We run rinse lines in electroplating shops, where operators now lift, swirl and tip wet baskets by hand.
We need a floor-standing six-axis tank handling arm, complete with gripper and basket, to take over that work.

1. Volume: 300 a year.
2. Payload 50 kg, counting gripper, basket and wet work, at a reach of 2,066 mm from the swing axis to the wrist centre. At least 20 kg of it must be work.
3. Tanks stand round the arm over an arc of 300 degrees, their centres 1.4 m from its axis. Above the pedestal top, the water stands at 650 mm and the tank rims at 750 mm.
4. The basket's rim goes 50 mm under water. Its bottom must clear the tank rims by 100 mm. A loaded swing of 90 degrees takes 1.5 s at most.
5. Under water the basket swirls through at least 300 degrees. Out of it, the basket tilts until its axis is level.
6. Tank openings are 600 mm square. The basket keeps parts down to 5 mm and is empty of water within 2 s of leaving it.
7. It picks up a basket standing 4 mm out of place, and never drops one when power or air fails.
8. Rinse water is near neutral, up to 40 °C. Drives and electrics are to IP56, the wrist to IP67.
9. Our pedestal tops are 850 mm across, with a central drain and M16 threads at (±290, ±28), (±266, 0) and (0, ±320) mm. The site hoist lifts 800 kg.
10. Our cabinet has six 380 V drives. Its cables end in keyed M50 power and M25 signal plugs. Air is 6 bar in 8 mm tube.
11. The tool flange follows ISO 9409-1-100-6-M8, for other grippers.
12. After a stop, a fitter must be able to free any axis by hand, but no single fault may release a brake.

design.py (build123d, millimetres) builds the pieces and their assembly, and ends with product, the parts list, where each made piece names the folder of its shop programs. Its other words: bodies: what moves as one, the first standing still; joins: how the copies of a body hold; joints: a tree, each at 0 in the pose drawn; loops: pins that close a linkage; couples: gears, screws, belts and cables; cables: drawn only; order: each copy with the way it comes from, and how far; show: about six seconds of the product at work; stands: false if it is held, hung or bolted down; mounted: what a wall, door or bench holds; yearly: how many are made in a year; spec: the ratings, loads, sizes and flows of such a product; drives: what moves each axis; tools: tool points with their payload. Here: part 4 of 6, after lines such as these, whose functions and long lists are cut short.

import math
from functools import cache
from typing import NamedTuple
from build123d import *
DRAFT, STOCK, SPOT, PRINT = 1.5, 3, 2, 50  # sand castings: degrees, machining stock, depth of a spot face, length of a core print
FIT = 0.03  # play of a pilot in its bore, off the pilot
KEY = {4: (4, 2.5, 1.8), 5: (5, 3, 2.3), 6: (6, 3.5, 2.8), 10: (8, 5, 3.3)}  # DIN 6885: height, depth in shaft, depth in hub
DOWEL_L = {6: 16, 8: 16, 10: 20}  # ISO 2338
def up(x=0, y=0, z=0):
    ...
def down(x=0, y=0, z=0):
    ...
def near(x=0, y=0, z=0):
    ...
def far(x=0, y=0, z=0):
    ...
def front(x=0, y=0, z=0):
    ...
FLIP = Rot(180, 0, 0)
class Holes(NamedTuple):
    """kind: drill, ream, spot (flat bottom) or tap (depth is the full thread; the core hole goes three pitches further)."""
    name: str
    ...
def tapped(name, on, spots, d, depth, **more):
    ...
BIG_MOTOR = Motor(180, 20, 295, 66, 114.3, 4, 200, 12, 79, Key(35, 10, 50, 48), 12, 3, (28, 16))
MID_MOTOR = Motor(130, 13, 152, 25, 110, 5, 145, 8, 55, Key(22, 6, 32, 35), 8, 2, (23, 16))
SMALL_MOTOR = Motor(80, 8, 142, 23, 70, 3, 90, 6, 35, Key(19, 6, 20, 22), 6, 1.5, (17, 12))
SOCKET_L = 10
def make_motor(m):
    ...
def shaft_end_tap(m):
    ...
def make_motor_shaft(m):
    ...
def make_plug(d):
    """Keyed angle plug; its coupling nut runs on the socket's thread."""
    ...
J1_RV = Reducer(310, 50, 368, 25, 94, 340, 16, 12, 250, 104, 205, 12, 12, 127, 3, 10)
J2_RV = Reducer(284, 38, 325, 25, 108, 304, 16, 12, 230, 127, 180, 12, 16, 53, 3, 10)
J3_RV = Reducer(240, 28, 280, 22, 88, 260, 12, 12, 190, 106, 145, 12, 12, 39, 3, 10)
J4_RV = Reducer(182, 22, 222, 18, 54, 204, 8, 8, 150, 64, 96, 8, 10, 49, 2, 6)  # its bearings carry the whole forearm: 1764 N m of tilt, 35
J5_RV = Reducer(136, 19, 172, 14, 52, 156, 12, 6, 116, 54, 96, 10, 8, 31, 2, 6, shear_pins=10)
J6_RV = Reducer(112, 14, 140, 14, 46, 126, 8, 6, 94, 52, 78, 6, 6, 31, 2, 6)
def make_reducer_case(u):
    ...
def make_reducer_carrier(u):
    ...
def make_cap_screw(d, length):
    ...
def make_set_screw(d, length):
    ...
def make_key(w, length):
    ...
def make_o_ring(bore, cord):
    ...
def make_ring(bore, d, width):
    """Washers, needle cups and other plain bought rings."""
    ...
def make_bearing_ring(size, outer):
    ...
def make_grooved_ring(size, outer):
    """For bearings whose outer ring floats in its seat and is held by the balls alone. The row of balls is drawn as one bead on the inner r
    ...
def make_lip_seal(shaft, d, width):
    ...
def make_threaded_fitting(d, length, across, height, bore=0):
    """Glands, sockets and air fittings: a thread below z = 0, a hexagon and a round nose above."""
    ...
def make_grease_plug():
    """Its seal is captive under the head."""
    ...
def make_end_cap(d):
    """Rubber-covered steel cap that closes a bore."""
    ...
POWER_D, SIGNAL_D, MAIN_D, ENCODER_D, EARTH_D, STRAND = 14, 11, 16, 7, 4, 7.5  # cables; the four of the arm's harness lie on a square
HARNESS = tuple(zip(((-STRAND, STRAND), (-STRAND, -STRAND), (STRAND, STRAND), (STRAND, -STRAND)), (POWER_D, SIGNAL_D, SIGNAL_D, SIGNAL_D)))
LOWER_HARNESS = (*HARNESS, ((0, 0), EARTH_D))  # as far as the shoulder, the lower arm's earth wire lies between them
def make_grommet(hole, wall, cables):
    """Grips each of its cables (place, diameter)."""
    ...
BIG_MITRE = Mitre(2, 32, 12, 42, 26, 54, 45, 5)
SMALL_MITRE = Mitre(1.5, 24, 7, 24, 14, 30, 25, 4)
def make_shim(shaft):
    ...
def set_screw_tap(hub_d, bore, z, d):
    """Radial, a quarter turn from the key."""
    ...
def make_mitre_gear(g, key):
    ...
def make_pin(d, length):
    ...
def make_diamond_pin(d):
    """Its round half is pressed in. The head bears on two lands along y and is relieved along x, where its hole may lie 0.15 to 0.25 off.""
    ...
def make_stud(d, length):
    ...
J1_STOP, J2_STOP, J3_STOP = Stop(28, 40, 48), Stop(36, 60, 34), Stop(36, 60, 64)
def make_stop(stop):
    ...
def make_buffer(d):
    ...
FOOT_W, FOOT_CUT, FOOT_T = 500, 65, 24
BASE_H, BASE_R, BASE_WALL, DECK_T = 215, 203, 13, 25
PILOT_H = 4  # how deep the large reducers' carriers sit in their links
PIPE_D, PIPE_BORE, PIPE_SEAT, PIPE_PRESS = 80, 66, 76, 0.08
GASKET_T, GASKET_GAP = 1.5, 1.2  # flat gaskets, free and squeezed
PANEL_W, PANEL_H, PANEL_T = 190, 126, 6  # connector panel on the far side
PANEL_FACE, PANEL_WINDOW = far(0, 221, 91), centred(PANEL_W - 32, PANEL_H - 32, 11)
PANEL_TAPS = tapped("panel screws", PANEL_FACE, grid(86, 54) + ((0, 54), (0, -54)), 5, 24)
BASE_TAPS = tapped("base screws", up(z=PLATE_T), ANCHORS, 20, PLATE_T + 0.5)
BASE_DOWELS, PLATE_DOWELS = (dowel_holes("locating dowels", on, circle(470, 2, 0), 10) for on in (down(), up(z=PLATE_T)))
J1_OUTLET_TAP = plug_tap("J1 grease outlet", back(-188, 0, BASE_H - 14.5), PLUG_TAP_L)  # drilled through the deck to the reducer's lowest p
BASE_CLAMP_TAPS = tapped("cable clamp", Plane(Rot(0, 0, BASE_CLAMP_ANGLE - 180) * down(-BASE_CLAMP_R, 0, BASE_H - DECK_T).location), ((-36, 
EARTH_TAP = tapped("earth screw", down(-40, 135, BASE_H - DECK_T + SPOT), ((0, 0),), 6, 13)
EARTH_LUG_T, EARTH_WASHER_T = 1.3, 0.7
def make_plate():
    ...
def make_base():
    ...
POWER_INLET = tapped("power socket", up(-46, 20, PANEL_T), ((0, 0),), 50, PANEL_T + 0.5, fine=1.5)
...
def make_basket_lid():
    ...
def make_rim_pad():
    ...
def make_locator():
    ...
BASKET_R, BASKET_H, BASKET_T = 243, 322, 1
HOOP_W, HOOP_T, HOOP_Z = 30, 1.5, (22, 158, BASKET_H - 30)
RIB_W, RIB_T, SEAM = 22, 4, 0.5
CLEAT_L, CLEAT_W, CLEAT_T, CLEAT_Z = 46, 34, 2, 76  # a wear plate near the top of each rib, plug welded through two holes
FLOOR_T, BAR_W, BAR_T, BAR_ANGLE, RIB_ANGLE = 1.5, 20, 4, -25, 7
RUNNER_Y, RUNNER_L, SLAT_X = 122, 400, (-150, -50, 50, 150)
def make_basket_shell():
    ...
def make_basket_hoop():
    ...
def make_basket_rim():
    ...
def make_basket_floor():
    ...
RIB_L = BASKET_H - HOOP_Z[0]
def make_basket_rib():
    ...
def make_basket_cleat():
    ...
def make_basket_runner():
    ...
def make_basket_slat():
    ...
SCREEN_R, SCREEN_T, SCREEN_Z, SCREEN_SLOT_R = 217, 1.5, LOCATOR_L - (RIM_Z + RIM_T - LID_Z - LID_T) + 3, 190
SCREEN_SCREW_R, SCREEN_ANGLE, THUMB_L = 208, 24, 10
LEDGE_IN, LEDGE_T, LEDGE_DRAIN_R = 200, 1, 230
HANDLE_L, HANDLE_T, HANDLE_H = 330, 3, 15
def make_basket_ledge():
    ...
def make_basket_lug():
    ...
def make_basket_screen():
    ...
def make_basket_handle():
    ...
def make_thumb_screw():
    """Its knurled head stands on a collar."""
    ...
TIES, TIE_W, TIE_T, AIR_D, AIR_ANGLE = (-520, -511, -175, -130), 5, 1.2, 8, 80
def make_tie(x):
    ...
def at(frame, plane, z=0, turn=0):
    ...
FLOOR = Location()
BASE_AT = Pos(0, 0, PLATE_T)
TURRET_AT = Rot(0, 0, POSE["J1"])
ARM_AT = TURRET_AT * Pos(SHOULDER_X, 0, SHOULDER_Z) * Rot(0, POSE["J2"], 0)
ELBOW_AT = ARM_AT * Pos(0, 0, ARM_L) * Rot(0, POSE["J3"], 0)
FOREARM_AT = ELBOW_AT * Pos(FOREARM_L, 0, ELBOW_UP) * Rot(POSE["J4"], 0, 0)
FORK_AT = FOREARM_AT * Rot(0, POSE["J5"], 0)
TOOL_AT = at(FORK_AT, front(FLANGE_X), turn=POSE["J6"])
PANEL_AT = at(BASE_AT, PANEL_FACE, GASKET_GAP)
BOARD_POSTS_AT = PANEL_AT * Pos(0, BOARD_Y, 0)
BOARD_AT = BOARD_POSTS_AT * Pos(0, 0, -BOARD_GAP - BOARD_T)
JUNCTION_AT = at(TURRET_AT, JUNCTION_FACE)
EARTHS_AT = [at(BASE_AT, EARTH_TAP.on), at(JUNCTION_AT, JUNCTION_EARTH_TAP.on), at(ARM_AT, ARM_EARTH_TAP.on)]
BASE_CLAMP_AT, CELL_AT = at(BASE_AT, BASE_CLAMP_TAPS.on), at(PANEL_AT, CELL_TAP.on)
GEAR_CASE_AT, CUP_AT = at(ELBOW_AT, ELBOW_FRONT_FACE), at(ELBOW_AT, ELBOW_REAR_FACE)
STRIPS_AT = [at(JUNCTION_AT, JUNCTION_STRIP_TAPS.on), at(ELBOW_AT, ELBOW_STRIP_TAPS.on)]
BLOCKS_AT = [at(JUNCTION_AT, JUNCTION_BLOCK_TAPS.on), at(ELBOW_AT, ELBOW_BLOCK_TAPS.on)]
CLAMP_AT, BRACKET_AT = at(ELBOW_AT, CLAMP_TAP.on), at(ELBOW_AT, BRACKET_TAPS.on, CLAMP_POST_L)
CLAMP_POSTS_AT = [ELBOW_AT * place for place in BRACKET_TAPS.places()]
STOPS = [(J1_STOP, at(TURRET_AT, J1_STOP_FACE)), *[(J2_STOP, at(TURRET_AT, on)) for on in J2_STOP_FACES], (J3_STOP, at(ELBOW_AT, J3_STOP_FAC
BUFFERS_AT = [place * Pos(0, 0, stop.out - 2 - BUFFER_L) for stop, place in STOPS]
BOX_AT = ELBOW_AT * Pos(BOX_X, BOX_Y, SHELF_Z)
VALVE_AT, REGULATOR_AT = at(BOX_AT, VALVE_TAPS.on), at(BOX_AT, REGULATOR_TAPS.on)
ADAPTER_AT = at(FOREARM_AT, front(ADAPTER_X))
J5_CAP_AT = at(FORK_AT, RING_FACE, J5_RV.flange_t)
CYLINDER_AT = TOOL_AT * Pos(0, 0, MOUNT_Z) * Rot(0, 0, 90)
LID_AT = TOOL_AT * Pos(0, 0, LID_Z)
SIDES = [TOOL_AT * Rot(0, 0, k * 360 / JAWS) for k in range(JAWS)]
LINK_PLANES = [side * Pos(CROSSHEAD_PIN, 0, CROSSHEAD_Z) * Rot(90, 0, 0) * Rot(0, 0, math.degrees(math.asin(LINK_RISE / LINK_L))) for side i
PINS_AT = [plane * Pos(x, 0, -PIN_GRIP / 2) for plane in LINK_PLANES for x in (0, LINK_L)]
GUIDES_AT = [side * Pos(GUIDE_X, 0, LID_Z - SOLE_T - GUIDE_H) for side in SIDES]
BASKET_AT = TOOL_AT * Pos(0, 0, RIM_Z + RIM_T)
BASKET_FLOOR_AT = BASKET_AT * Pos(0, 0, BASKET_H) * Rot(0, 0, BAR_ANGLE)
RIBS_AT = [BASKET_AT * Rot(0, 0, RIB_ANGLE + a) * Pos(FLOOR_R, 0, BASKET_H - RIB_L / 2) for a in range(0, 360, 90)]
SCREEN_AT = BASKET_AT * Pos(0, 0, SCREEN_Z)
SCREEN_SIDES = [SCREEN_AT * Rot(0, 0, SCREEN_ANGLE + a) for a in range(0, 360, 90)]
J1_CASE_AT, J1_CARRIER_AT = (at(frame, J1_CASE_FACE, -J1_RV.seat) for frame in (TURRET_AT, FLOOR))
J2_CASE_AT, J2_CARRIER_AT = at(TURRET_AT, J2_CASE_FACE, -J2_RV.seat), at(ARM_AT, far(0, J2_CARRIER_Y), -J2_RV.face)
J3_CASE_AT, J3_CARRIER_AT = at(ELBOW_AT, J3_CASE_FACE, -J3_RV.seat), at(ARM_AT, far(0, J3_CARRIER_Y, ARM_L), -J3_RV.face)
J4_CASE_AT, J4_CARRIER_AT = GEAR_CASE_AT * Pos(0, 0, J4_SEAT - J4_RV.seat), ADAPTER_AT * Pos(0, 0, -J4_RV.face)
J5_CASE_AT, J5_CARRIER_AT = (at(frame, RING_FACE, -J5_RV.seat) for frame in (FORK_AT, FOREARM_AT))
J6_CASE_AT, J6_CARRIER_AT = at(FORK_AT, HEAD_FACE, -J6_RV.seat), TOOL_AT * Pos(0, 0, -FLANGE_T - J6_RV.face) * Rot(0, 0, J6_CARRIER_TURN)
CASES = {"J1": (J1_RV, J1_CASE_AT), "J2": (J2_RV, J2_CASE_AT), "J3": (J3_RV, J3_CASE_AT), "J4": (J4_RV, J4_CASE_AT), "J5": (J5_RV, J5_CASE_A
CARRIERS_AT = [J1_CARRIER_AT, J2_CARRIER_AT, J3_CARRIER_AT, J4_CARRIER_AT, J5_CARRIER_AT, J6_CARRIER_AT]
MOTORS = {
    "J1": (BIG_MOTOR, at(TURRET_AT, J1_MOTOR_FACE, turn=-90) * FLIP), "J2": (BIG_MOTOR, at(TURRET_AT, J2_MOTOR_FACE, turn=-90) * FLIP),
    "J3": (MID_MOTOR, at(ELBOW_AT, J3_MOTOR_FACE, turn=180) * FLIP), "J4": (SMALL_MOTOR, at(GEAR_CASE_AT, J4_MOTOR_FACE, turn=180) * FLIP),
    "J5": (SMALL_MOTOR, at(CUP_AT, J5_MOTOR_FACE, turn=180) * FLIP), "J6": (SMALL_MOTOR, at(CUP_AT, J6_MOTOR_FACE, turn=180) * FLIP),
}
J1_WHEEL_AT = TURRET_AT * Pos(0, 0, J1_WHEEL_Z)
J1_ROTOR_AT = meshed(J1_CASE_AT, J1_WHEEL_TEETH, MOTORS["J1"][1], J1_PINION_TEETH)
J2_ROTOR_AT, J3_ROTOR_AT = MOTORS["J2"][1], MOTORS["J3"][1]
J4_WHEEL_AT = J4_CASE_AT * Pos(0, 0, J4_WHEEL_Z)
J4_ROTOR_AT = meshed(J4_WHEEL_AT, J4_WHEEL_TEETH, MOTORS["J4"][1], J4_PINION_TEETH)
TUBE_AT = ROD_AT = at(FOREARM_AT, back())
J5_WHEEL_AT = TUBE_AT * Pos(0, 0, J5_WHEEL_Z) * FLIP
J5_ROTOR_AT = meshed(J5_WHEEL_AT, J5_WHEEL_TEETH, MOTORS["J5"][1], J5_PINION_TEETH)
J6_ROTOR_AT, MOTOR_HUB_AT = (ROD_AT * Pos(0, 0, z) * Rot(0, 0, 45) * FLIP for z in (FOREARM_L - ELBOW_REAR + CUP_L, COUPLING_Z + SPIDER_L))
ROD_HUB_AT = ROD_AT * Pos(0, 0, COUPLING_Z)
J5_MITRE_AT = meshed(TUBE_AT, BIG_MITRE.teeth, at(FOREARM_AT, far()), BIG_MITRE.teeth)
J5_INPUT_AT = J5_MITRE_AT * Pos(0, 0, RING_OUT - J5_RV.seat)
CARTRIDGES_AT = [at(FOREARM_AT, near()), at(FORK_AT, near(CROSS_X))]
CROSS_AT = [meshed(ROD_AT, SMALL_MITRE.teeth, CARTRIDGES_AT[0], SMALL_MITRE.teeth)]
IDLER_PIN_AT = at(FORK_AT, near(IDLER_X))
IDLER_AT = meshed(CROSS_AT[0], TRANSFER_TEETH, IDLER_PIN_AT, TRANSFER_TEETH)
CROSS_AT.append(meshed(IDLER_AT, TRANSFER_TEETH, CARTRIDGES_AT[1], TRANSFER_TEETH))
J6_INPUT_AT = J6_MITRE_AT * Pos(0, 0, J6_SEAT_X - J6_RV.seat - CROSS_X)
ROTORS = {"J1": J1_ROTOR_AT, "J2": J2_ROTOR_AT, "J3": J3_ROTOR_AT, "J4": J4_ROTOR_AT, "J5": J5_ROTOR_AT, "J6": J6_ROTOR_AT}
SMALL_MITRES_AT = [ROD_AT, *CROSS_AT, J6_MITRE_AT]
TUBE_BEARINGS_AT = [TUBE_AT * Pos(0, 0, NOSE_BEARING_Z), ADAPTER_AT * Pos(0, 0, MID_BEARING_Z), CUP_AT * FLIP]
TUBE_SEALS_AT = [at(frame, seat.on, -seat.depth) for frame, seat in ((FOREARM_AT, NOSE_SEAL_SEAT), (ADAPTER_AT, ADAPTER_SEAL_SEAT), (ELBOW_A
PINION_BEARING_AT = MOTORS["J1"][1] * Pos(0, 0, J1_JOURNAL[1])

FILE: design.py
CROSS_BEARINGS_AT = [cartridge * Pos(0, 0, z) for cartridge in CARTRIDGES_AT for z in CROSS_BEARINGS]
CHEEK_BEARING_AT = at(FORK_AT, CHEEK_FACE) * FLIP
TRUNNION_SEAL_AT = at(FORK_AT, TRUNNION_SEAL_SEAT.on, -TRUNNION_SEAL_SEAT.depth)  # lip toward the grease
IDLER_BEARING_AT = IDLER_PIN_AT * Pos(0, 0, IDLER_BEARING_Z)
PILLARS_AT = [CUP_AT * Pos(x, y, CUP_L) for x, y in PILLARS]
POSTS_AT = [TOOL_AT * Pos(x, y, z) for z in (TOP_T, MOUNT_Z + MOUNT_T) for x, y in POSTS]
LOCATORS_AT = [LID_AT * Pos(x, y, LID_T) for x, y in LOCATORS]


class Screws(NamedTuple):
    """Socket cap screws: the body that carries them, the pieces with the tapped holes, those holes, the thickness that they clamp, their length."""
    body: str
    frames: list
    holes: Holes
    grip: float
    length: float

    @property
    def places(self):
        return [frame * place for frame in self.frames for place in self.holes.places(self.grip)]


SCREWS = {
    "Anchor screw": Screws("base", [FLOOR], BASE_TAPS, FOOT_T - SPOT, 50),
    "Panel screw": Screws("base", [BASE_AT], PANEL_TAPS, GASKET_GAP + PANEL_T, 16),
    "Button cover screw": Screws("base", [PANEL_AT], BUTTON_TAPS, FOAM_GAP + BUTTON_COVER_T, 12),
    "Earth screw": Screws("base", [BASE_AT], EARTH_TAP, EARTH_LUG_T + EARTH_WASHER_T, 12),
    "Junction earth screw": Screws("turret", [JUNCTION_AT], JUNCTION_EARTH_TAP, EARTH_LUG_T + EARTH_WASHER_T, 8),
    "Arm earth screw": Screws("lower arm", [ARM_AT], ARM_EARTH_TAP, EARTH_LUG_T + EARTH_WASHER_T, 12),
    "Base clamp screw": Screws("base", [BASE_AT], BASE_CLAMP_TAPS, BASE_CLAMP_T, 70),
    "Board screw": Screws("base", [BOARD_POSTS_AT], tapped("posts", down(z=-BOARD_GAP), BOARD_HOLES, 3, 5), BOARD_T, 5),
    "J1 carrier screw": Screws("base", [J1_CARRIER_AT], J1_RV.carrier_taps, DECK_T - PILOT_H - SPOT, 40),
    "J1 case screw": Screws("turret", [TURRET_AT], J1_CASE_TAPS, J1_RV.flange_t, 45),
    "Centre gear screw": Screws("J1 input", [J1_CASE_AT], J1_HUB_TAPS, J1_WHEEL_WEB, 25),
    "J1 motor screw": Screws("turret", [TURRET_AT], J1_MOTOR_SEAT[2], BIG_MOTOR.flange, 40),
    "J2 motor screw": Screws("turret", [TURRET_AT], J2_MOTOR_SEAT[2], BIG_MOTOR.flange, 40),
    "J2 case screw": Screws("turret", [TURRET_AT], J2_CASE_TAPS, J2_RV.flange_t, 45),
    "J2 input screw": Screws("J2 rotor", [J2_ROTOR_AT], shaft_end_tap(BIG_MOTOR), INPUT_WEB, 35),
    "Junction box screw": Screws("turret", [TURRET_AT], JUNCTION_TAPS, JUNCTION_FLOOR, 16),
    "Junction strip screw": Screws("turret", [JUNCTION_AT], JUNCTION_STRIP_TAPS, STRIP_T, 10),
    "Junction block screw": Screws("turret", [JUNCTION_AT], JUNCTION_BLOCK_TAPS, STRIP_T, 10),
    "Junction lid screw": Screws("turret", [JUNCTION_AT], JUNCTION_LID_TAPS, GASKET_GAP + JUNCTION_LID_T, 16),
    "J2 carrier screw": Screws("lower arm", [J2_CARRIER_AT], J2_RV.carrier_taps, HUB_T, 45),
    "J3 carrier screw": Screws("lower arm", [J3_CARRIER_AT], J3_RV.carrier_taps, HUB_T, 40),
    "Shoulder cover screw": Screws("lower arm", [ARM_AT], HUB_COVER_TAPS[0], HUB_COVER_T, 12),
    "Elbow cover screw": Screws("lower arm", [ARM_AT], HUB_COVER_TAPS[1], HUB_COVER_T, 12),
    "Arm blanking screw": Screws("lower arm", [ARM_AT], ARM_SCREW_TAPS, 0, 8),
    "J3 case screw": Screws("elbow", [ELBOW_AT], J3_CASE_TAPS, J3_RV.flange_t, 45),
    "J3 motor screw": Screws("elbow", [ELBOW_AT], J3_MOTOR_SEAT[2], MID_MOTOR.flange, 30),
    "J3 input screw": Screws("J3 rotor", [J3_ROTOR_AT], shaft_end_tap(MID_MOTOR), INPUT_WEB, 30),
    "Gear case screw": Screws("elbow", [ELBOW_AT], GEAR_CASE_TAPS, CASE_FLOOR - 10, 30),
    "J4 case screw": Screws("elbow", [GEAR_CASE_AT], J4_CASE_TAPS, J4_RV.flange_t, 35),
    "J4 motor screw": Screws("elbow", [GEAR_CASE_AT], J4_MOTOR_TAPS, SMALL_MOTOR.flange, 20),
    "Motor housing screw": Screws("elbow", [ELBOW_AT], CUP_TAPS, CUP_STEP, 60),
    "J5 motor screw": Screws("elbow", [CUP_AT], J5_MOTOR_TAPS, SMALL_MOTOR.flange, 20),
    "J6 motor screw": Screws("elbow", [CUP_AT], J6_MOTOR_TAPS, SMALL_MOTOR.flange, 20),
    "Pillar foot screw": Screws("elbow", PILLARS_AT, post_taps(PILLAR_L)[0], CUP_L - PILLAR_HEADS.on.origin.Z, 65),
    "Pillar head screw": Screws("elbow", PILLARS_AT, post_taps(PILLAR_L)[1], COVER_LID_T, 20),
    "Rear lid screw": Screws("elbow", [ELBOW_AT], COVER_TAPS, COVER_LID_T, 12),
    "Apron screw": Screws("elbow", [ELBOW_AT], APRON_TAPS, APRON_T, 8),
    "Cover blanking screw": Screws("elbow", [ELBOW_AT], COVER_SCREW_TAPS, 0, 6),
    "Elbow strip screw": Screws("elbow", [ELBOW_AT], ELBOW_STRIP_TAPS, STRIP_T, 10),
    "Elbow block screw": Screws("elbow", [ELBOW_AT], ELBOW_BLOCK_TAPS, STRIP_T, 10),
    "Clamp screw": Screws("elbow", [ELBOW_AT], CLAMP_TAP, CLAMP_T, 40),
    "Bracket screw": Screws("elbow", [ELBOW_AT], BRACKET_TAPS, CLAMP_POST_L + BRACKET_T, 110),
    "Tray screw": Screws("elbow", [ELBOW_AT], SHELF_TAPS, TRAY_T, 12),
    "Valve screw": Screws("elbow", [BOX_AT], VALVE_TAPS, VALVE_H, 30),
    "Regulator screw": Screws("elbow", [BOX_AT], REGULATOR_TAPS, REGULATOR_FOOT, 10),
    "Near hood screw": Screws("elbow", [BOX_AT], TRAY_LIP_TAPS[0], HOOD_T, 6),
    "Far hood screw": Screws("elbow", [BOX_AT], TRAY_LIP_TAPS[1], HOOD_T, 6),
    "J4 carrier screw": Screws("forearm", [J4_CARRIER_AT], J4_RV.carrier_taps, ADAPTER_T - 7, 30),
    "Forearm screw": Screws("forearm", [ADAPTER_AT], ADAPTER_TAPS, ROOT_T, 25),
    "J5 carrier screw": Screws("forearm", [FOREARM_AT], J5_CARRIER_TAPS, J5_FOOT + J5_CARRIER_HEADS.on.origin.Z, 70),
    "Trunnion screw": Screws("forearm", [FOREARM_AT], NOSE_CARTRIDGE_TAPS, 12, 20),
    "J5 case screw": Screws("fork", [FORK_AT], J5_CASE_TAPS, J5_RV.flange_t + J5_CAP_FLANGE, 35),
    "Cartridge screw": Screws("fork", [FORK_AT], FORK_CARTRIDGE_TAPS, 12, 20),
    "Idler screw": Screws("fork", [IDLER_PIN_AT], IDLER_TAP, IDLER_PIN_TO + IDLER_WASHER_T - IDLER_TAP.on.origin.Z, 8),
    "Side cover screw": Screws("fork", [FORK_AT], SIDE_COVER_TAPS, SIDE_COVER_GRIP, 30),
    "J6 case screw": Screws("fork", [FORK_AT], J6_CASE_TAPS, J6_RV.flange_t, 25),
    "J6 carrier screw": Screws("gripper", [J6_CARRIER_AT], J6_RV.carrier_taps, FLANGE_T - 6.5, 16),
    "Tool screw": Screws("gripper", [TOOL_AT], TOOL_TAPS, TOP_T, 25),
    "Upper post screw": Screws("gripper", POSTS_AT[:4], post_taps(POST_L)[0], TOP_T, 30),
    "Lower post screw": Screws("gripper", POSTS_AT[4:], post_taps(POST_L)[1], LID_T, 20),
    "Cylinder screw": Screws("gripper", [CYLINDER_AT], CYLINDER_TAPS, MOUNT_T, 25),
    "Guide screw": Screws("gripper", [LID_AT], GUIDE_TAPS, SOLE_T + GUIDE_H + KEEPER_T, 35),
    "Locator screw": Screws("gripper", LOCATORS_AT, LOCATOR_TAP, LID_T, 20),
    "Crosshead screw": Screws("piston", [CYLINDER_AT], PISTON_TAP, CROSSHEAD_T, 40),
}


def screws(name):
    s = SCREWS[name]
    return [place * make_cap_screw(s.holes.d, s.length) for place in s.places]


def key_on(frame, key):
    return frame * key.place * make_key(key.w, key.length)


def set_screw_at(frame, shaft, tap, length):
    """Its tip bears on the shaft."""
    return frame * far(0, shaft / 2 + length, tap.on.origin.Z).location


def mitre_tap(g, shaft):
    return set_screw_tap(g.hub_d, shaft, g.set_z, g.set_screw)


BIG_SET_SCREW_AT = set_screw_at(J1_ROTOR_AT, BIG_MOTOR.key.shaft, J1_PINION.holes[0], 8)
SET_SCREWS_AT = [set_screw_at(frame, shaft, tap, 8) for frame, shaft, tap in (
    (J4_ROTOR_AT, SMALL_MOTOR.key.shaft, J4_PINION.holes[0]), (J5_ROTOR_AT, SMALL_MOTOR.key.shaft, J5_PINION.holes[0]), (J4_WHEEL_AT, J4_KEY.shaft, J4_WHEEL.holes[0]), (J5_WHEEL_AT, TUBE_D, J5_WHEEL.holes[0]),
    (TUBE_AT, TUBE_D, mitre_tap(BIG_MITRE, TUBE_D)), (J5_MITRE_AT, J5_INPUT_KEY.shaft, mitre_tap(BIG_MITRE, J5_INPUT_KEY.shaft)), (ROD_HUB_AT, ROD_D, ROD_HUB_SET), (MOTOR_HUB_AT, SMALL_MOTOR.key.shaft, MOTOR_HUB_SET))]
SMALL_SET_SCREWS_AT = [set_screw_at(frame, ROD_D, mitre_tap(SMALL_MITRE, ROD_D), 5) for frame in SMALL_MITRES_AT] + [set_screw_at(frame, ROD_D, TRANSFER.holes[0], 5) for frame in CROSS_AT]
SMALL_KEYS = [(ROD_AT, ROD_KEYS[0]), (ROD_AT, ROD_KEYS[1]), *[(frame, key) for frame in CROSS_AT for key in CROSS_KEYS], (J6_INPUT_AT, J6_INPUT_KEY)]
WRIST_KEYS = [*[(ROTORS[j], SMALL_MOTOR.key) for j in ("J4", "J5", "J6")], (J4_CASE_AT, J4_KEY), (J5_INPUT_AT, J5_INPUT_KEY)]
GREASE_PLUGS = [(body, frame * place) for body, frame, taps in (
    ("base", BASE_AT, [J1_OUTLET_TAP]), ("turret", TURRET_AT, [J1_PLUG_TAP, J2_PLUG_TAP]), ("elbow", ELBOW_AT, [J3_PLUG_TAP]), ("elbow", GEAR_CASE_AT, J4_PLUG_TAPS), ("elbow", CUP_AT, CUP_PLUG_TAPS),
    ("forearm", FOREARM_AT, [NOSE_PLUG_TAP]), ("fork", J5_CAP_AT, [J5_PLUG_TAP]), ("fork", FORK_AT, FORK_PLUG_TAPS), ("fork", at(FORK_AT, CHEEK_FACE), [WRIST_PLUG_TAP])) for tap in taps for place in tap.places()]
DOWELLED = [  # the copy that pins are pressed into, its place, and their holes; they clock every link on the next
    ("Plate-1", FLOOR, PLATE_DOWELS), ("Elbow housing-1", ELBOW_AT, GEAR_CASE_DOWEL), ("Elbow housing-1", ELBOW_AT, CUP_DOWELS), ("Forearm adapter-1", ADAPTER_AT, ROOT_DOWEL),
    *[(f"{joint} reducer case-1", frame, u.case_dowel(down(z=u.seat))) for joint, (u, frame) in CASES.items()],
    *[(f"{joint} reducer carrier-1", frame, u.carrier_dowel(up(z=u.face))) for (joint, (u, _)), frame in zip(CASES.items(), CARRIERS_AT) if not u.shear_pins],
    ("Tool flange-1", TOOL_AT, TOOL_DOWEL)]


def clocking(holes):
    """A pilot, or a round dowel in the first of two holes, centres a joint. The last hole takes a diamond pin, relieved toward that centre."""
    (x0, y0), (x, y) = ((0, 0), *holes.spots)[-2:]
    return holes.places(-DOWEL_L[holes.d] / 2)[-1] * Rot(0, 0, math.degrees(math.atan2(y - y0, x - x0)))


DIAMONDS = {d: [(host, frame * clocking(holes)) for host, frame, holes in DOWELLED if holes.d == d] for d in DOWEL_L}
DOWELS = {d: [(host, frame * holes.places(-length / 2)[0]) for host, frame, holes in DOWELLED if holes.d == d and len(holes.spots) == 2] for d, length in DOWEL_L.items()}
DOWELS[J5_SHEAR_PINS.d] += [("J5 reducer carrier-1", J5_CARRIER_AT * place) for place in J5_SHEAR_PINS.places(-DOWEL_L[J5_SHEAR_PINS.d] / 2)]
GLANDS_AT = [JUNCTION_AT * p for p in JUNCTION_IN.places() + JUNCTION_OUT.places() + JUNCTION_ENCODER_IN.places()]
VENT_AT = at(JUNCTION_AT, JUNCTION_VENT.on)
BOX_INLETS_AT = [at(BOX_AT, near(x, -BOX_W / 2, z)) for x, z in BOX_INLETS]
BOX_OUTLETS_AT = [at(BOX_AT, front(BOX_L / 2, y, z)) for y, z in BOX_OUTLETS]
PORTS_AT = [at(CYLINDER_AT, port.on) for port in CYLINDER_PORTS]
GROMMETS_AT = [at(ARM_AT, HUB_COVER_TAPS[0].on, HUB_COVER_T, -42), at(ARM_AT, HUB_COVER_TAPS[1].on, HUB_COVER_T, 132), at(BRACKET_AT, up(*LOOP_END), BRACKET_T, 28)]  # turned as the harness lies


PLUG_TURN = dict(J1=0, J2=-120, J3=0, J4=180, J5=0, J6=0)


def plugs(motors, k):
    return [at(MOTORS[j][1], MOTORS[j][0].sockets[k], turn=PLUG_TURN[j]) for j in motors]


def seal_under(motor):
    m, place = MOTORS[motor]
    return place * Pos(0, 0, -0.3 * m.cord) * make_o_ring(*m.o_ring)


def seal_round(reducer):
    u, place = CASES[reducer]
    return place * Pos(0, 0, u.o_ring_z) * make_o_ring(*u.o_ring)


if __name__ == "__main__":
    assembly = Compound(children=[
        FLOOR * make_plate(),  # Plate-1
        BASE_AT * make_base(),  # Base-1
        Pos(0, 0, PIPE_Z) * make_cable_pipe(),  # Cable pipe-1
        TURRET_AT * Pos(0, 0, BUNG_Z) * make_pipe_bung(),  # Pipe bung-1
        BASE_CLAMP_AT * make_base_clamp(),  # Base clamp-1
        *[place * make_earth_lug() for place in EARTHS_AT],  # Earth lug
        *[place * Pos(0, 0, EARTH_LUG_T) * make_ring(6.4, 11, EARTH_WASHER_T) for place in EARTHS_AT],  # Earth washer
        at(BASE_AT, PANEL_FACE) * make_panel_gasket(),  # Panel gasket-1
        PANEL_AT * make_panel(),  # Connector panel-1
        at(PANEL_AT, BUTTON_TAPS.on) * make_button_gasket(),  # Button gasket-1
        at(PANEL_AT, BUTTON_TAPS.on, FOAM_GAP) * make_button_cover(),  # Button cover-1
        BOARD_AT * make_board(),  # Brake release board-1
        *[BOARD_POSTS_AT * Pos(x, y, 0) * make_board_post() for x, y in BOARD_HOLES],  # Board post
        PANEL_AT * POWER_INLET.places()[0] * make_threaded_fitting(POWER_INLET.d, 12, 55, 26),  # Power socket-1
        PANEL_AT * SIGNAL_INLET.places()[0] * make_threaded_fitting(25, 12, 30, 22),  # Signal socket-1

        PANEL_AT * AIR_INLET.places()[0] * make_threaded_fitting(14, 8, 17, 18, AIR_D),  # Air fitting-1
        CELL_AT * make_cell_holder(),  # Cell holder-1
        CELL_AT * Pos(0, 0, CELL_Z) * make_cell(),  # Backup cell-1
        CELL_AT * make_cell_cap(),  # Cell cap-1
        STOPS[0][1] * make_stop(J1_STOP),  # J1 stop-1
        *[place * make_stop(stop) for stop, place in STOPS[1:3]],  # J2 stop
        STOPS[3][1] * make_stop(J3_STOP),  # J3 stop-1
        BUFFERS_AT[0] * make_buffer(J1_STOP.d),  # J1 stop buffer-1
        *[place * make_buffer(J2_STOP.d) for place in BUFFERS_AT[1:]],  # Stop buffer
        *[place * make_pin(10, DOWEL_L[10]) for _, place in DOWELS[10]],  # Main dowel
        *[place * make_pin(6, DOWEL_L[6]) for _, place in DOWELS[6]],  # Wrist dowel
        *[place * make_diamond_pin(10) for _, place in DIAMONDS[10]],  # Main diamond pin
        *[place * make_diamond_pin(6) for _, place in DIAMONDS[6]],  # Wrist diamond pin
        J1_CARRIER_AT * make_reducer_carrier(J1_RV),  # J1 reducer carrier-1
        J1_CASE_AT * make_reducer_case(J1_RV),  # J1 reducer case-1
        J1_CASE_AT * make_j1_input(),  # J1 reducer input-1
        J1_WHEEL_AT * make_centre_gear(),  # Centre gear-1
        J1_ROTOR_AT * make_j1_pinion(),  # J1 pinion-1
        BIG_SET_SCREW_AT * make_set_screw(8, 8),  # J1 set screw-1
        MOTORS["J1"][1] * make_quill(),  # Pinion quill-1
        PINION_BEARING_AT * make_grooved_ring("6010", True),  # Pinion bearing outer ring-1
        PINION_BEARING_AT * make_grooved_ring("6010", False),  # Pinion bearing inner ring-1
        TURRET_AT * make_turret(),  # Turret-1
        Pos(0, 0, ROOF_Z + 2 + SEAL_W) * FLIP * make_lip_seal(PIPE_D, SEAL_D, SEAL_W),  # Pipe seal-1
        JUNCTION_AT * make_junction_box(),  # Junction box-1
        JUNCTION_AT * Pos(0, 0, JUNCTION_DEPTH) * make_junction_gasket(),  # Junction gasket-1
        JUNCTION_AT * Pos(0, 0, JUNCTION_DEPTH + GASKET_GAP) * make_junction_lid(),  # Junction lid-1
        *[place * make_terminals(POWER_STRIP) for place in STRIPS_AT],  # Terminal strip
        *[place * make_terminals(ENCODER_BLOCK) for place in BLOCKS_AT],  # Encoder block
        *[place * make_threaded_fitting(25, 6, 29, 22, 17) for place in GLANDS_AT[:3]],  # Cable gland
        GLANDS_AT[3] * make_threaded_fitting(16, 6, 20, 18, ENCODER_D),  # Encoder gland-1
        VENT_AT * make_threaded_fitting(JUNCTION_VENT.d, 6, 17, 9),  # Breather-1
        J2_CASE_AT * make_reducer_case(J2_RV),  # J2 reducer case-1
        J2_CARRIER_AT * make_reducer_carrier(J2_RV),  # J2 reducer carrier-1
        J2_ROTOR_AT * make_input_gear(J2_RV, BIG_MOTOR, 165),  # J2 reducer input-1
        ARM_AT * make_lower_arm(),  # Lower arm-1
        *[at(ARM_AT, seat.on, -seat.depth) * make_end_cap(HUB_CAP_D) for seat in HUB_CAP_SEATS],  # Hub cap
        at(ARM_AT, HUB_COVER_TAPS[0].on) * make_shoulder_cover(),  # Shoulder cover-1
        at(ARM_AT, HUB_COVER_TAPS[1].on) * make_elbow_cover(),  # Elbow cover-1
        GROMMETS_AT[0] * make_grommet(HARNESS_HOLE, HUB_COVER_T, LOWER_HARNESS),  # Shoulder grommet-1
        *[place * make_grommet(HARNESS_HOLE, HUB_COVER_T, HARNESS) for place in GROMMETS_AT[1:]],  # Arm grommet
        J3_CASE_AT * make_reducer_case(J3_RV),  # J3 reducer case-1
        J3_CARRIER_AT * make_reducer_carrier(J3_RV),  # J3 reducer carrier-1
        J3_ROTOR_AT * make_input_gear(J3_RV, MID_MOTOR, 140),  # J3 reducer input-1
        ELBOW_AT * make_elbow(),  # Elbow housing-1
        *[place * make_clamp_post() for place in CLAMP_POSTS_AT],  # Clamp post
        BRACKET_AT * make_harness_bracket(),  # Harness bracket-1
        CLAMP_AT * make_harness_clamp(),  # Harness clamp-1
        GEAR_CASE_AT * make_pilot_ring(),  # Pilot ring-1
        GEAR_CASE_AT * make_gear_case(),  # J4 gear case-1
        J4_CASE_AT * make_reducer_case(J4_RV),  # J4 reducer case-1
        J4_CARRIER_AT * make_reducer_carrier(J4_RV),  # J4 reducer carrier-1
        J4_CASE_AT * make_j4_input(),  # J4 reducer input-1
        J4_WHEEL_AT * make_j4_wheel(),  # J4 wheel-1
        J4_ROTOR_AT * make_j4_pinion(),  # J4 pinion-1
        CUP_AT * make_motor_housing(),  # Motor housing-1
        J5_WHEEL_AT * make_j5_wheel(),  # J5 wheel-1
        J5_ROTOR_AT * make_j5_pinion(),  # J5 pinion-1
        ROD_HUB_AT * make_coupling_hub(ROD_KEYS[1], ROD_HUB_L, ROD_HUB_SET),  # J6 coupling-1
        ROD_HUB_AT * make_spider(),  # J6 coupling spider-1
        MOTOR_HUB_AT * make_coupling_hub(SMALL_MOTOR.key, MOTOR_HUB_L, MOTOR_HUB_SET),  # J6 coupling motor hub-1
        *[place * make_cover_pillar() for place in PILLARS_AT],  # Cover pillar
        ELBOW_AT * make_rear_cover(),  # Rear cover-1
        at(ELBOW_AT, COVER_FACE) * make_rear_lid(),  # Rear lid-1
        at(ELBOW_AT, APRON_TAPS.on) * make_apron(),  # Apron-1
        BOX_AT * make_valve_tray(),  # Valve tray-1
        BOX_AT * make_valve_hood(),  # Valve hood-1
        VALVE_AT * make_valve(),  # Solenoid valve-1
        REGULATOR_AT * make_regulator(),  # Regulator-1
        *[place * make_grommet(BOX_INLET_D, HOOD_T, (((0, 0), SIGNAL_D),)) for place in BOX_INLETS_AT],  # Inlet grommet
        *[place * make_grommet(BOX_OUTLET_D, HOOD_T, (((0, 0), AIR_D),)) for place in BOX_OUTLETS_AT],  # Outlet grommet
        *[MOTORS[j][1] * make_motor(BIG_MOTOR) for j in ("J1", "J2")],  # Main motor
        *[ROTORS[j] * make_motor_shaft(BIG_MOTOR) for j in ("J1", "J2")],  # Main motor shaft
        *[key_on(ROTORS[j], BIG_MOTOR.key) for j in ("J1", "J2")],  # Main motor key
        *[seal_under(j) for j in ("J1", "J2")],  # Main motor O-ring
        *[place * make_plug(BIG_MOTOR.plugs[0]) for place in plugs(("J1", "J2"), 0)],  # Main power plug
        MOTORS["J3"][1] * make_motor(MID_MOTOR),  # Elbow motor-1
        J3_ROTOR_AT * make_motor_shaft(MID_MOTOR),  # Elbow motor shaft-1
        key_on(J3_ROTOR_AT, MID_MOTOR.key),  # Elbow motor key-1
        seal_under("J3"),  # Elbow motor O-ring-1
        plugs(["J3"], 0)[0] * make_plug(MID_MOTOR.plugs[0]),  # Elbow power plug-1
        *[place * make_plug(BIG_MOTOR.plugs[1]) for place in plugs(("J1", "J2", "J3"), 1)],  # Encoder plug
        *[MOTORS[j][1] * make_motor(SMALL_MOTOR) for j in ("J4", "J5", "J6")],  # Wrist motor
        *[ROTORS[j] * make_motor_shaft(SMALL_MOTOR) for j in ("J4", "J5", "J6")],  # Wrist motor shaft
        *[seal_under(j) for j in ("J4", "J5", "J6")],  # Wrist motor O-ring
        *[place * make_plug(SMALL_MOTOR.plugs[0]) for place in plugs(("J4", "J5", "J6"), 0)],  # Wrist power plug
        *[place * make_plug(SMALL_MOTOR.plugs[1]) for place in plugs(("J4", "J5", "J6"), 1)],  # Wrist encoder plug
        *[key_on(frame, key) for frame, key in WRIST_KEYS],  # Wrist key
        *[key_on(TUBE_AT, key) for key in TUBE_KEYS],  # Tube key
        *[key_on(frame, key) for frame, key in SMALL_KEYS],  # Small key
        *[place * make_set_screw(5, 8) for place in SET_SCREWS_AT],  # Set screw
        *[place * make_set_screw(4, 5) for place in SMALL_SET_SCREWS_AT],  # Small set screw
        *[place * make_grease_plug() for _, place in GREASE_PLUGS],  # Grease plug
        seal_round("J1"),  # J1 reducer O-ring-1
        seal_round("J2"),  # J2 reducer O-ring-1
        seal_round("J3"),  # J3 reducer O-ring-1
        seal_round("J4"),  # J4 reducer O-ring-1
        seal_round("J5"),  # J5 reducer O-ring-1
        seal_round("J6"),  # J6 reducer O-ring-1
        ADAPTER_AT * make_adapter(),  # Forearm adapter-1
        FOREARM_AT * make_forearm(),  # Forearm-1
        at(FOREARM_AT, front(NOSE_CAP_X)) * make_end_cap(NOSE_BORE),  # Nose cap-1
        *[at(FOREARM_AT, front(x), turn=AIR_ANGLE + 90) * make_tie(TIES[0]) for x in TIES[:2]],  # Rear tie
        *[at(FOREARM_AT, front(x), turn=AIR_ANGLE + 90) * make_tie(TIES[2]) for x in TIES[2:]],  # Front tie
        TUBE_AT * make_drive_tube(),  # Drive tube-1
        ROD_AT * make_drive_rod(),  # Drive rod-1
        *[place * make_grooved_ring("6005", True) for place in TUBE_BEARINGS_AT],  # Tube bearing outer ring
        *[place * make_grooved_ring("6005", False) for place in TUBE_BEARINGS_AT],  # Tube bearing inner ring
        *[place * make_lip_seal(TUBE_D - LIP_GRIP, TUBE_SEAL_D, TUBE_SEAL_W) for place in TUBE_SEALS_AT],  # Tube seal
        *[TUBE_AT * Pos(0, 0, z) * make_circlip(CIRCLIP_GROOVE_D, 30, CIRCLIP_T, 3) for z in CIRCLIPS_Z],  # Tube circlip
        ADAPTER_AT * Pos(0, 0, BORE_CLIP_Z) * make_circlip(41, BORE_GROOVE_D, BORE_CLIP_T, 10),  # Bearing circlip-1
        TUBE_AT * Pos(0, 0, BIG_MITRE.back) * make_shim(TUBE_D),  # Mitre shim-1
        J5_MITRE_AT * Pos(0, 0, BIG_MITRE.back) * make_shim(J5_INPUT_KEY.shaft),  # J5 input shim-1
        *[place * Pos(0, 0, SMALL_MITRE.back) * make_shim(ROD_D) for place in SMALL_MITRES_AT],  # J6 mitre shim
        at(ELBOW_AT, ELBOW_SEAL_SEAT.on) * make_wave_spring(),  # Wave spring-1
        *[at(TUBE_AT, seat.on, -NEEDLE_DEPTH) * make_ring(ROD_D + FIT, NEEDLE_D, NEEDLE_W) for seat in NEEDLE_SEATS],  # Needle bearing
        *[at(TUBE_AT, seat.on, -ROD_SEAL_W - 0.5) * make_lip_seal(ROD_D - LIP_GRIP, NEEDLE_D, ROD_SEAL_W) for seat in NEEDLE_SEATS],  # Rod seal
        *[TUBE_AT * Pos(0, 0, z) * make_bush_spacer() for z in SPACERS_Z],  # Bush spacer
        *[TUBE_AT * Pos(0, 0, z) * make_rod_bush() for z in BUSHES_Z],  # Rod bush
        *[TUBE_AT * Pos(0, 0, z + groove) * make_o_ring(*BUSH_O_RING) for z in BUSHES_Z for groove in BUSH_RINGS_Z],  # Bush O-ring
        *[ROD_AT * Pos(0, 0, z) * make_ring(ROD_D + 0.1, 22, THRUST_T - 0.05) for z in (TUBE_FROM - THRUST_T, TUBE_TO + 0.05)],  # Thrust washer
        TUBE_AT * make_mitre_gear(BIG_MITRE, TUBE_KEYS[0]),  # J5 driving mitre gear-1
        J5_MITRE_AT * make_mitre_gear(BIG_MITRE, J5_INPUT_KEY),  # J5 driven mitre gear-1
        *[place * make_mitre_gear(SMALL_MITRE, ROD_KEYS[0]) for place in SMALL_MITRES_AT],  # J6 mitre gear
        FORK_AT * make_fork(),  # Wrist fork-1
        J5_CASE_AT * make_reducer_case(J5_RV),  # J5 reducer case-1
        J5_CARRIER_AT * make_j5_carrier(),  # J5 reducer carrier-1
        J5_INPUT_AT * make_j5_input(),  # J5 reducer input-1
        J5_CAP_AT * make_j5_cap(),  # J5 cap-1
        CHEEK_BEARING_AT * make_grooved_ring("6812", True),  # Cheek bearing outer ring-1
        CHEEK_BEARING_AT * make_grooved_ring("6812", False),  # Cheek bearing inner ring-1
        TRUNNION_SEAL_AT * make_lip_seal(CARTRIDGE_D - LIP_GRIP, TRUNNION_SEAL_D, TRUNNION_SEAL_W),  # Trunnion seal-1
        *[place * make_cartridge() for place in CARTRIDGES_AT],  # Cartridge
        *[place * make_bearing_ring("6001", True) for place in CROSS_BEARINGS_AT],  # Cross bearing outer ring
        *[place * make_bearing_ring("6001", False) for place in CROSS_BEARINGS_AT],  # Cross bearing inner ring
        *[place * make_cross_shaft() for place in CROSS_AT],  # Cross shaft
        *[place * make_transfer_gear() for place in CROSS_AT],  # Transfer gear
        IDLER_AT * make_idler(),  # Idler gear-1
        IDLER_BEARING_AT * make_bearing_ring("608", True),  # Idler bearing outer ring-1
        IDLER_BEARING_AT * make_bearing_ring("608", False),  # Idler bearing inner ring-1
        IDLER_AT * Pos(0, 0, IDLER_GROOVE_Z) * make_circlip(18, IDLER_GROOVE_D, IDLER_CLIP_T, 5),  # Idler circlip-1
        IDLER_PIN_AT * make_idler_pin(),  # Idler pin-1
        IDLER_PIN_AT * Pos(0, 0, IDLER_PIN_TO) * make_ring(4.3, 12, IDLER_WASHER_T),  # Idler washer-1
        at(FORK_AT, CHEEK_FACE) * make_side_cover(),  # Side cover-1
        J6_CASE_AT * make_reducer_case(J6_RV),  # J6 reducer case-1
        J6_CARRIER_AT * make_reducer_carrier(J6_RV),  # J6 reducer carrier-1
        J6_INPUT_AT * make_j6_input(),  # J6 reducer input-1
        TOOL_AT * make_tool_flange(),  # Tool flange-1
        *[place * make_diamond_pin(8) for _, place in DIAMONDS[8]],  # Tool dowel
        TOOL_AT * make_gripper_top(),  # Gripper top-1
        *[place * make_gripper_post() for place in POSTS_AT],  # Gripper post
        *[TOOL_AT * Pos(x, y, MOUNT_Z + MOUNT_T + 16) * make_stud(8, 44) for x, y in POSTS],  # Post stud
        TOOL_AT * Pos(0, 0, MOUNT_Z) * make_cylinder_mount(),  # Cylinder mount-1
        CYLINDER_AT * make_cylinder(),  # Cylinder-1
        *[place * make_threaded_fitting(PORT_D, 9, 24, 18, AIR_D) for place in PORTS_AT],  # Port fitting
        CYLINDER_AT * make_piston_rod(),  # Piston rod-1
        TOOL_AT * Pos(0, 0, CROSSHEAD_Z - CROSSHEAD_T / 2) * make_crosshead(),  # Crosshead-1
        *[plane * Pos(0, 0, z) * make_link() for plane in LINK_PLANES for z in (-PIN_GRIP / 2, PIN_GRIP / 2 - LINK_T)],  # Link
        *[place * make_link_pin() for place in PINS_AT],  # Link pin
        *[place * Pos(0, 0, PIN_GRIP) * Rot(0, 0, 90) * make_pin_clip() for place in PINS_AT],  # Pin clip
        *[at(side, near(), -JAW_T / 2) * make_jaw() for side in SIDES],  # Jaw
        *[place * make_jaw_guide() for place in GUIDES_AT],  # Jaw guide
        *[side * Pos(0, 0, LID_Z - SOLE_T) * make_jaw_sole() for side in SIDES],  # Jaw sole
        *[place * Pos(0, 0, -KEEPER_T) * make_jaw_keeper() for place in GUIDES_AT],  # Jaw keeper
        LID_AT * make_basket_lid(),  # Basket lid-1
        *[LID_AT * place * make_rim_pad() for place in PAD_TAPS.places()],  # Rim pad
        *[place * make_locator() for place in LOCATORS_AT],  # Locator
        BASKET_AT * Pos(0, 0, -RIM_T) * make_basket_rim(),  # Basket rim-1
        BASKET_AT * make_basket_shell(),  # Basket shell-1
        *[BASKET_AT * Pos(0, 0, z) * make_basket_hoop() for z in HOOP_Z],  # Basket hoop
        *[place * Rot(0, 90, 0) * make_basket_rib() for place in RIBS_AT],  # Basket rib
        *[at(place, front(RIB_T, 0, CLEAT_Z - BASKET_H + RIB_L / 2), turn=90) * make_basket_cleat() for place in RIBS_AT],  # Basket cleat
        BASKET_FLOOR_AT * make_basket_floor(),  # Basket floor-1
        *[BASKET_FLOOR_AT * Pos(0, y, FLOOR_T) * make_basket_runner() for y in (RUNNER_Y, -RUNNER_Y)],  # Basket runner
        *[BASKET_FLOOR_AT * Pos(x, 0, FLOOR_T) * Rot(0, 0, 90) * make_basket_slat() for x in SLAT_X],  # Basket slat
        SCREEN_AT * Pos(0, 0, SCREEN_T) * make_basket_ledge(),  # Basket ledge-1
        *[side * Pos(0, 0, SCREEN_T + LEDGE_T) * make_basket_lug() for side in SCREEN_SIDES],  # Basket lug
        SCREEN_AT * make_basket_screen(),  # Basket screen-1
        SCREEN_AT * Pos(0, 0, -HANDLE_H) * Rot(0, 0, 90) * make_basket_handle(),  # Basket handle-1
        *[side * Pos(SCREEN_SCREW_R, 0, 0) * FLIP * make_thumb_screw() for side in SCREEN_SIDES],  # Thumb screw
        *screws("Anchor screw"),  # Anchor screw
        *screws("Panel screw"),  # Panel screw
        *screws("Button cover screw"),  # Button cover screw
        *screws("Earth screw"),  # Earth screw
        *screws("Junction earth screw"),  # Junction earth screw
        *screws("Arm earth screw"),  # Arm earth screw
        *screws("Base clamp screw"),  # Base clamp screw
        *screws("Board screw"),  # Board screw
        *screws("J1 carrier screw"),  # J1 carrier screw
        *screws("J1 case screw"),  # J1 case screw
        *screws("Centre gear screw"),  # Centre gear screw
        *screws("J1 motor screw"),  # J1 motor screw
        *screws("J2 motor screw"),  # J2 motor screw
        *screws("J2 case screw"),  # J2 case screw
        *screws("J2 input screw"),  # J2 input screw
        *screws("Junction box screw"),  # Junction box screw
        *screws("Junction strip screw"),  # Junction strip screw
        *screws("Junction block screw"),  # Junction block screw
        *screws("Junction lid screw"),  # Junction lid screw
        *screws("J2 carrier screw"),  # J2 carrier screw
        *screws("J3 carrier screw"),  # J3 carrier screw
        *screws("Shoulder cover screw"),  # Shoulder cover screw
        *screws("Elbow cover screw"),  # Elbow cover screw
        *screws("Arm blanking screw"),  # Arm blanking screw
        *screws("J3 case screw"),  # J3 case screw
        *screws("J3 motor screw"),  # J3 motor screw
        *screws("J3 input screw"),  # J3 input screw

        *screws("Gear case screw"),  # Gear case screw
        *screws("J4 case screw"),  # J4 case screw
        *screws("J4 motor screw"),  # J4 motor screw
        *screws("Motor housing screw"),  # Motor housing screw
        *screws("J5 motor screw"),  # J5 motor screw
        *screws("J6 motor screw"),  # J6 motor screw
        *screws("Pillar foot screw"),  # Pillar foot screw
        *screws("Pillar head screw"),  # Pillar head screw
        *screws("Rear lid screw"),  # Rear lid screw
        *screws("Apron screw"),  # Apron screw
        *screws("Cover blanking screw"),  # Cover blanking screw
        *screws("Elbow strip screw"),  # Elbow strip screw
        *screws("Elbow block screw"),  # Elbow block screw
        *screws("Clamp screw"),  # Clamp screw
        *screws("Bracket screw"),  # Bracket screw
        *screws("Tray screw"),  # Tray screw
        *screws("Valve screw"),  # Valve screw
        *screws("Regulator screw"),  # Regulator screw
        *screws("Near hood screw"),  # Near hood screw
        *screws("Far hood screw"),  # Far hood screw
        *screws("J4 carrier screw"),  # J4 carrier screw
        *screws("Forearm screw"),  # Forearm screw
        *screws("J5 carrier screw"),  # J5 carrier screw
        *screws("Trunnion screw"),  # Trunnion screw
        *screws("J5 case screw"),  # J5 case screw
        *screws("Cartridge screw"),  # Cartridge screw
        *screws("Idler screw"),  # Idler screw
        *screws("Side cover screw"),  # Side cover screw
        *screws("J6 case screw"),  # J6 case screw
        *screws("J6 carrier screw"),  # J6 carrier screw
        *screws("Tool screw"),  # Tool screw
        *screws("Upper post screw"),  # Upper post screw
        *screws("Lower post screw"),  # Lower post screw
        *screws("Cylinder screw"),  # Cylinder screw
        *screws("Guide screw"),  # Guide screw
        *screws("Locator screw"),  # Locator screw
        *screws("Crosshead screw"),  # Crosshead screw
    ])


# ================================================================ the product
def copies(name, *numbers):
    """Copies by number; all of them for a set of screws."""
    return [f"{name}-{k}" for k in numbers or range(1, len(SCREWS[name].places) + 1)]


def first(count, *names):
    return [f"{name}-{k + 1}" for name in names for k in range(count)]


def one(*names):
    return first(1, *names)


def point(frame, x=0, y=0, z=0):
    return [round(v, 3) for v in (frame * Pos(x, y, z)).position]


def way(frame, x=0, y=0, z=1):
    return [round(v, 6) for v in (frame * Pos(x, y, z)).position - frame.position]


def made(folder, material, finish):
    return {"folder": folder, "material": material, "finish": finish}


def bought(name, finish, material, grams, threads=()):
    return {"bought": name, "finish": finish, "material": material, "grams": grams, "threads": list(threads)}


def female(*features):
    return [{"male": False, "d": f.d, "pitch": f.pitch, "from": point(p), "to": point(p, z=-f.depth)} for f in features for p in f.places()]


def male(d, pitch, length, frame=FLOOR):
    return [{"male": True, "d": d, "pitch": pitch, "from": point(frame), "to": point(frame, z=length)}]


def motor(piece, name, m, stator, rotor):
    name = f"AC servo motor {m.frame} frame 380 V {name}, with 24 V brake, absolute encoder and thermal protector"
    sockets = [t for socket, d in zip(m.sockets, m.plugs) for t in male(d, 1, SOCKET_L, socket.location)]
    return {piece: bought(name, "black paint", "steel", stator, sockets), f"{piece} shaft": bought(name, "steel", "steel", rotor, female(shaft_end_tap(m))),
            f"{piece} O-ring": {"bought": "ORING {}x{}".format(*m.o_ring)}}


def plug(d, use, grams):
    return bought(f"keyed servo angle plug M{d}, {use}", "black plastic", "zinc", grams, [{"male": False, "d": d, "pitch": 1, "from": [0, 0, 0], "to": [0, 0, SOCKET_L + 1]}])


def reducer(joint, rating, case, carrier, shaft, taps=()):
    u, name = CASES[joint][0], f"cycloidal reducer {RATIO[joint]}:1, {rating} N m"
    return {f"{joint} reducer case": bought(name, ORANGE, "steel", case), f"{joint} reducer input": bought(name, "steel", "steel", shaft, female(*taps)),
            f"{joint} reducer carrier": bought(name, ORANGE, "steel", carrier, female(u.carrier_taps) if u is not J5_RV else ()),
            f"{joint} reducer O-ring": {"bought": "ORING {}x{}".format(*u.o_ring)}}


def key(k):
    return bought(f"parallel key DIN6885 A {k.w} x {KEY[k.w][0]} x {k.length}, steel C45", "steel", "steel", round(k.w * KEY[k.w][0] * k.length * 0.0075))


def mitre(g, shaft, grams):
    return bought(f"mitre gear m{g.module} z{g.teeth}, bore {shaft}, hardened and lapped", "steel", "steel", grams, female(mitre_tap(g, shaft)))


RATIO = dict(J1=35, J2=159, J3=171, J4=32.54, J5=41, J6=63)
IRON, ALU_CAST, ALU, ALU_SHEET, STAINLESS, GEAR_STEEL, SHAFT_STEEL = "ductile iron", "aluminium A356", "aluminium 6061-T6", "aluminium 5052-H32", "stainless steel 304", "case-hardening steel 16MnCr5", "hardened shaft steel"
PIN_STEEL, BRONZE, ACETAL, RUBBER, FOAM = "alloy steel 42CrMo4", "phosphor bronze", "acetal (POM)", "rubber EPDM", "foam"
COUPLING = "backlash-free jaw coupling 40 x 52, 17 N m, bores 12 and 19 with keyways"
CELL_HOLDER = "panel battery holder M20 x 1.5 for one AA cell, with sealed screw cap, IP67"
ORANGE, BLACK, BLUE, GREY = "#f08a3c paint", "#1c1c20 paint", "#62aee0 paint", "#dcdfe2 paint"
BASKET = {"rim": 1, "shell": 1, "hoop": 3, "rib": 4, "cleat": 4, "floor": 1, "runner": 2, "slat": 4, "ledge": 1, "lug": 4, "screen": 1, "handle": 1}
WET = {"finish": "stainless steel", "material": "stainless steel 316"}  # fasteners of the gripper, which goes into the rinse
DOWEL_NAMES = {10: "Main dowel", 6: "Wrist dowel"}
DIAMOND_NAMES = {10: "Main diamond pin", 6: "Wrist diamond pin", 8: "Tool dowel"}
PIECES = {
    "Plate": made("plate", "mild steel S235", BLUE),
    "Base": made("base", IRON, BLACK),
    "Cable pipe": made("cable_pipe", "steel C45", "steel"),
    "Connector panel": made("connector_panel", ALU_SHEET, BLACK),
    "Panel gasket": made("panel_gasket", RUBBER, "black rubber"),
    "Button cover": made("button_cover", ALU_SHEET, BLACK),
    "Button gasket": made("button_gasket", FOAM, "black rubber"),
    "J1 stop": made("j1_stop", PIN_STEEL, "blackened steel"),
    "J2 stop": made("j2_stop", PIN_STEEL, "blackened steel"),
    "J3 stop": made("j3_stop", PIN_STEEL, "blackened steel"),
    "Junction gasket": made("junction_gasket", RUBBER, "black rubber"),
    "Clamp post": made("clamp_post", ALU, "aluminium"),
    "Harness bracket": made("harness_bracket", ALU_SHEET, ORANGE),
    "Brake release board": made("brake_release_board", "FR4", "green plastic"),
    "Turret": made("turret", IRON, ORANGE),
    "Centre gear": made("centre_gear", GEAR_STEEL, "steel"),
    "J1 pinion": made("j1_pinion", GEAR_STEEL, "steel"),
    "Pinion quill": made("pinion_quill", "steel C45", "steel"),
    "Junction box": made("junction_box", ALU, ORANGE),
    "Junction lid": made("junction_lid", ALU_SHEET, ORANGE),
    "Lower arm": made("lower_arm", IRON, ORANGE),
    "Shoulder cover": made("shoulder_cover", ALU_SHEET, ORANGE),
    "Elbow cover": made("elbow_cover", ALU_SHEET, ORANGE),
    "Elbow housing": made("elbow_housing", ALU_CAST, ORANGE),
    "Pilot ring": made("pilot_ring", "steel C45", "steel"),
    "J4 gear case": made("j4_gear_case", ALU_CAST, ORANGE),
    "J4 wheel": made("j4_wheel", GEAR_STEEL, "steel"),
    "J4 pinion": made("j4_pinion", GEAR_STEEL, "steel"),
    "Motor housing": made("motor_housing", ALU_CAST, "aluminium"),
    "J5 wheel": made("j5_wheel", GEAR_STEEL, "steel"),
    "J5 pinion": made("j5_pinion", GEAR_STEEL, "steel"),
    "Cover pillar": made("cover_pillar", ALU, "aluminium"),
    "Rear cover": made("rear_cover", ALU_CAST, ORANGE),
    "Rear lid": made("rear_lid", ALU_SHEET, ORANGE),
    "Apron": made("apron", ALU_SHEET, BLACK),
    "Valve tray": made("valve_tray", ALU_SHEET, GREY),
    "Valve hood": made("valve_hood", ALU_SHEET, GREY),
    "Forearm adapter": made("forearm_adapter", "steel C45", ORANGE),
    "Forearm": made("forearm", ALU_CAST, ORANGE),
    "Drive tube": made("drive_tube", SHAFT_STEEL, "steel"),
    "Drive rod": made("drive_rod", SHAFT_STEEL, "steel"),
    "Rod bush": made("rod_bush", BRONZE, "bronze"),
    "Bush spacer": made("bush_spacer", STAINLESS, "stainless steel"),
    "Wrist fork": made("wrist_fork", ALU_CAST, ORANGE),
    "J5 cap": made("j5_cap", ALU, ORANGE),
    "Cartridge": made("cartridge", "steel C45", "steel"),
    "Cross shaft": made("cross_shaft", SHAFT_STEEL, "steel"),
    "Transfer gear": made("transfer_gear", GEAR_STEEL, "steel"),
    "Idler gear": made("idler_gear", GEAR_STEEL, "steel"),
    "Idler pin": made("idler_pin", "steel C45", "steel"),
    "Side cover": made("side_cover", ALU, ORANGE),
    "Tool flange": made("tool_flange", STAINLESS, "stainless steel"),
    "Gripper top": made("gripper_top", ALU, "aluminium"),
    "Gripper post": made("gripper_post", STAINLESS, "stainless steel"),
    "Cylinder mount": made("cylinder_mount", ALU, "aluminium"),
    "Crosshead": made("crosshead", STAINLESS, "stainless steel"),
    "Link": made("link", STAINLESS, "stainless steel"),
    "Link pin": made("link_pin", BRONZE, "bronze"),
    "Jaw": made("jaw", STAINLESS, "stainless steel"),
    "Jaw guide": made("jaw_guide", ACETAL, "black plastic"),
    "Jaw sole": made("jaw_sole", ACETAL, "black plastic"),
    "Jaw keeper": made("jaw_keeper", STAINLESS, "stainless steel"),
    "Basket lid": made("basket_lid", STAINLESS, "stainless steel"),
    "Locator": made("locator", ACETAL, "white plastic"),
    **{f"Basket {part}": made(f"basket_{part}", STAINLESS, "stainless steel") for part in BASKET},

    **motor("Main motor", "4.4 kW 28 N m 16 A", BIG_MOTOR, 21900, 1600),
    **motor("Elbow motor", "1.8 kW 11.5 N m 7 A", MID_MOTOR, 9650, 350),
    **motor("Wrist motor", "1 kW 3.2 N m 2.8 A", SMALL_MOTOR, 3400, 200),
    **reducer("J1", 1960, 24000, 28000, 3600, [J1_HUB_TAPS]),
    **reducer("J2", 4900, 22500, 33000, 1500),
    **reducer("J3", 1568, 11000, 14400, 600),
    **reducer("J4", 490, 6200, 7400, 500),
    **reducer("J5", 412, 2700, 3300, 300),
    **reducer("J6", 167, 1600, 2000, 200),
    "Main power plug": plug(BIG_MOTOR.plugs[0], "power and brake, 45 A", 110),
    "Elbow power plug": plug(MID_MOTOR.plugs[0], "power and brake, 28 A", 80),
    "Wrist power plug": plug(SMALL_MOTOR.plugs[0], "power and brake, 14 A", 45),
    "Encoder plug": plug(BIG_MOTOR.plugs[1], "encoder", 40),
    "Wrist encoder plug": plug(SMALL_MOTOR.plugs[1], "encoder", 22),
    "Main motor key": key(BIG_MOTOR.key),
    "Elbow motor key": key(MID_MOTOR.key),
    "Wrist key": key(SMALL_MOTOR.key),
    "Tube key": key(TUBE_KEYS[0]),
    "Small key": key(ROD_KEYS[0]),
    "J5 driving mitre gear": mitre(BIG_MITRE, TUBE_D, 270),
    "J5 driven mitre gear": mitre(BIG_MITRE, J5_INPUT_KEY.shaft, 310),
    "J6 mitre gear": mitre(SMALL_MITRE, ROD_D, 55),
    **{f"{piece} bearing {ring} ring": {"bought": f"BEARING {size}"} for piece, size in (("Cross", 6001), ("Idler", 608)) for ring in ("outer", "inner")},
    **{f"Cheek bearing {ring} ring": bought("thin section bearing 60 x 78 x 10, radial, 11.4 kN, sealed", "steel", "steel", grams) for ring, grams in (("outer", 65), ("inner", 40))},
    **{f"Tube bearing {ring} ring": bought("deep groove ball bearing 6005-2RS, 25 x 47 x 12, 10 kN, sealed and greased for life", "steel", "steel", grams) for ring, grams in (("outer", 50), ("inner", 30))},
    **{f"Pinion bearing {ring} ring": bought("deep groove ball bearing 6010, 50 x 80 x 16, 22 kN", "steel", "steel", grams) for ring, grams in (("outer", 165), ("inner", 95))},
    "J6 coupling": bought(COUPLING, "aluminium", "aluminium", 55, female(ROD_HUB_SET)),
    "J6 coupling motor hub": bought(COUPLING, "aluminium", "aluminium", 72, female(MOTOR_HUB_SET)),
    "J6 coupling spider": bought(COUPLING, "red rubber", "TPE", 5),
    "Tube seal": bought("rotary shaft seal 25 x 40 x 7, type A, nbr", "black rubber", "rubber NBR", 12),
    "Trunnion seal": bought("rotary shaft seal 60 x 70 x 7, type AS, nbr", "black rubber", "rubber NBR", 14),
    "Rod seal": bought("sealing ring G 12 x 16 x 3 for drawn cups, NBR", "black rubber", "rubber NBR", 1),
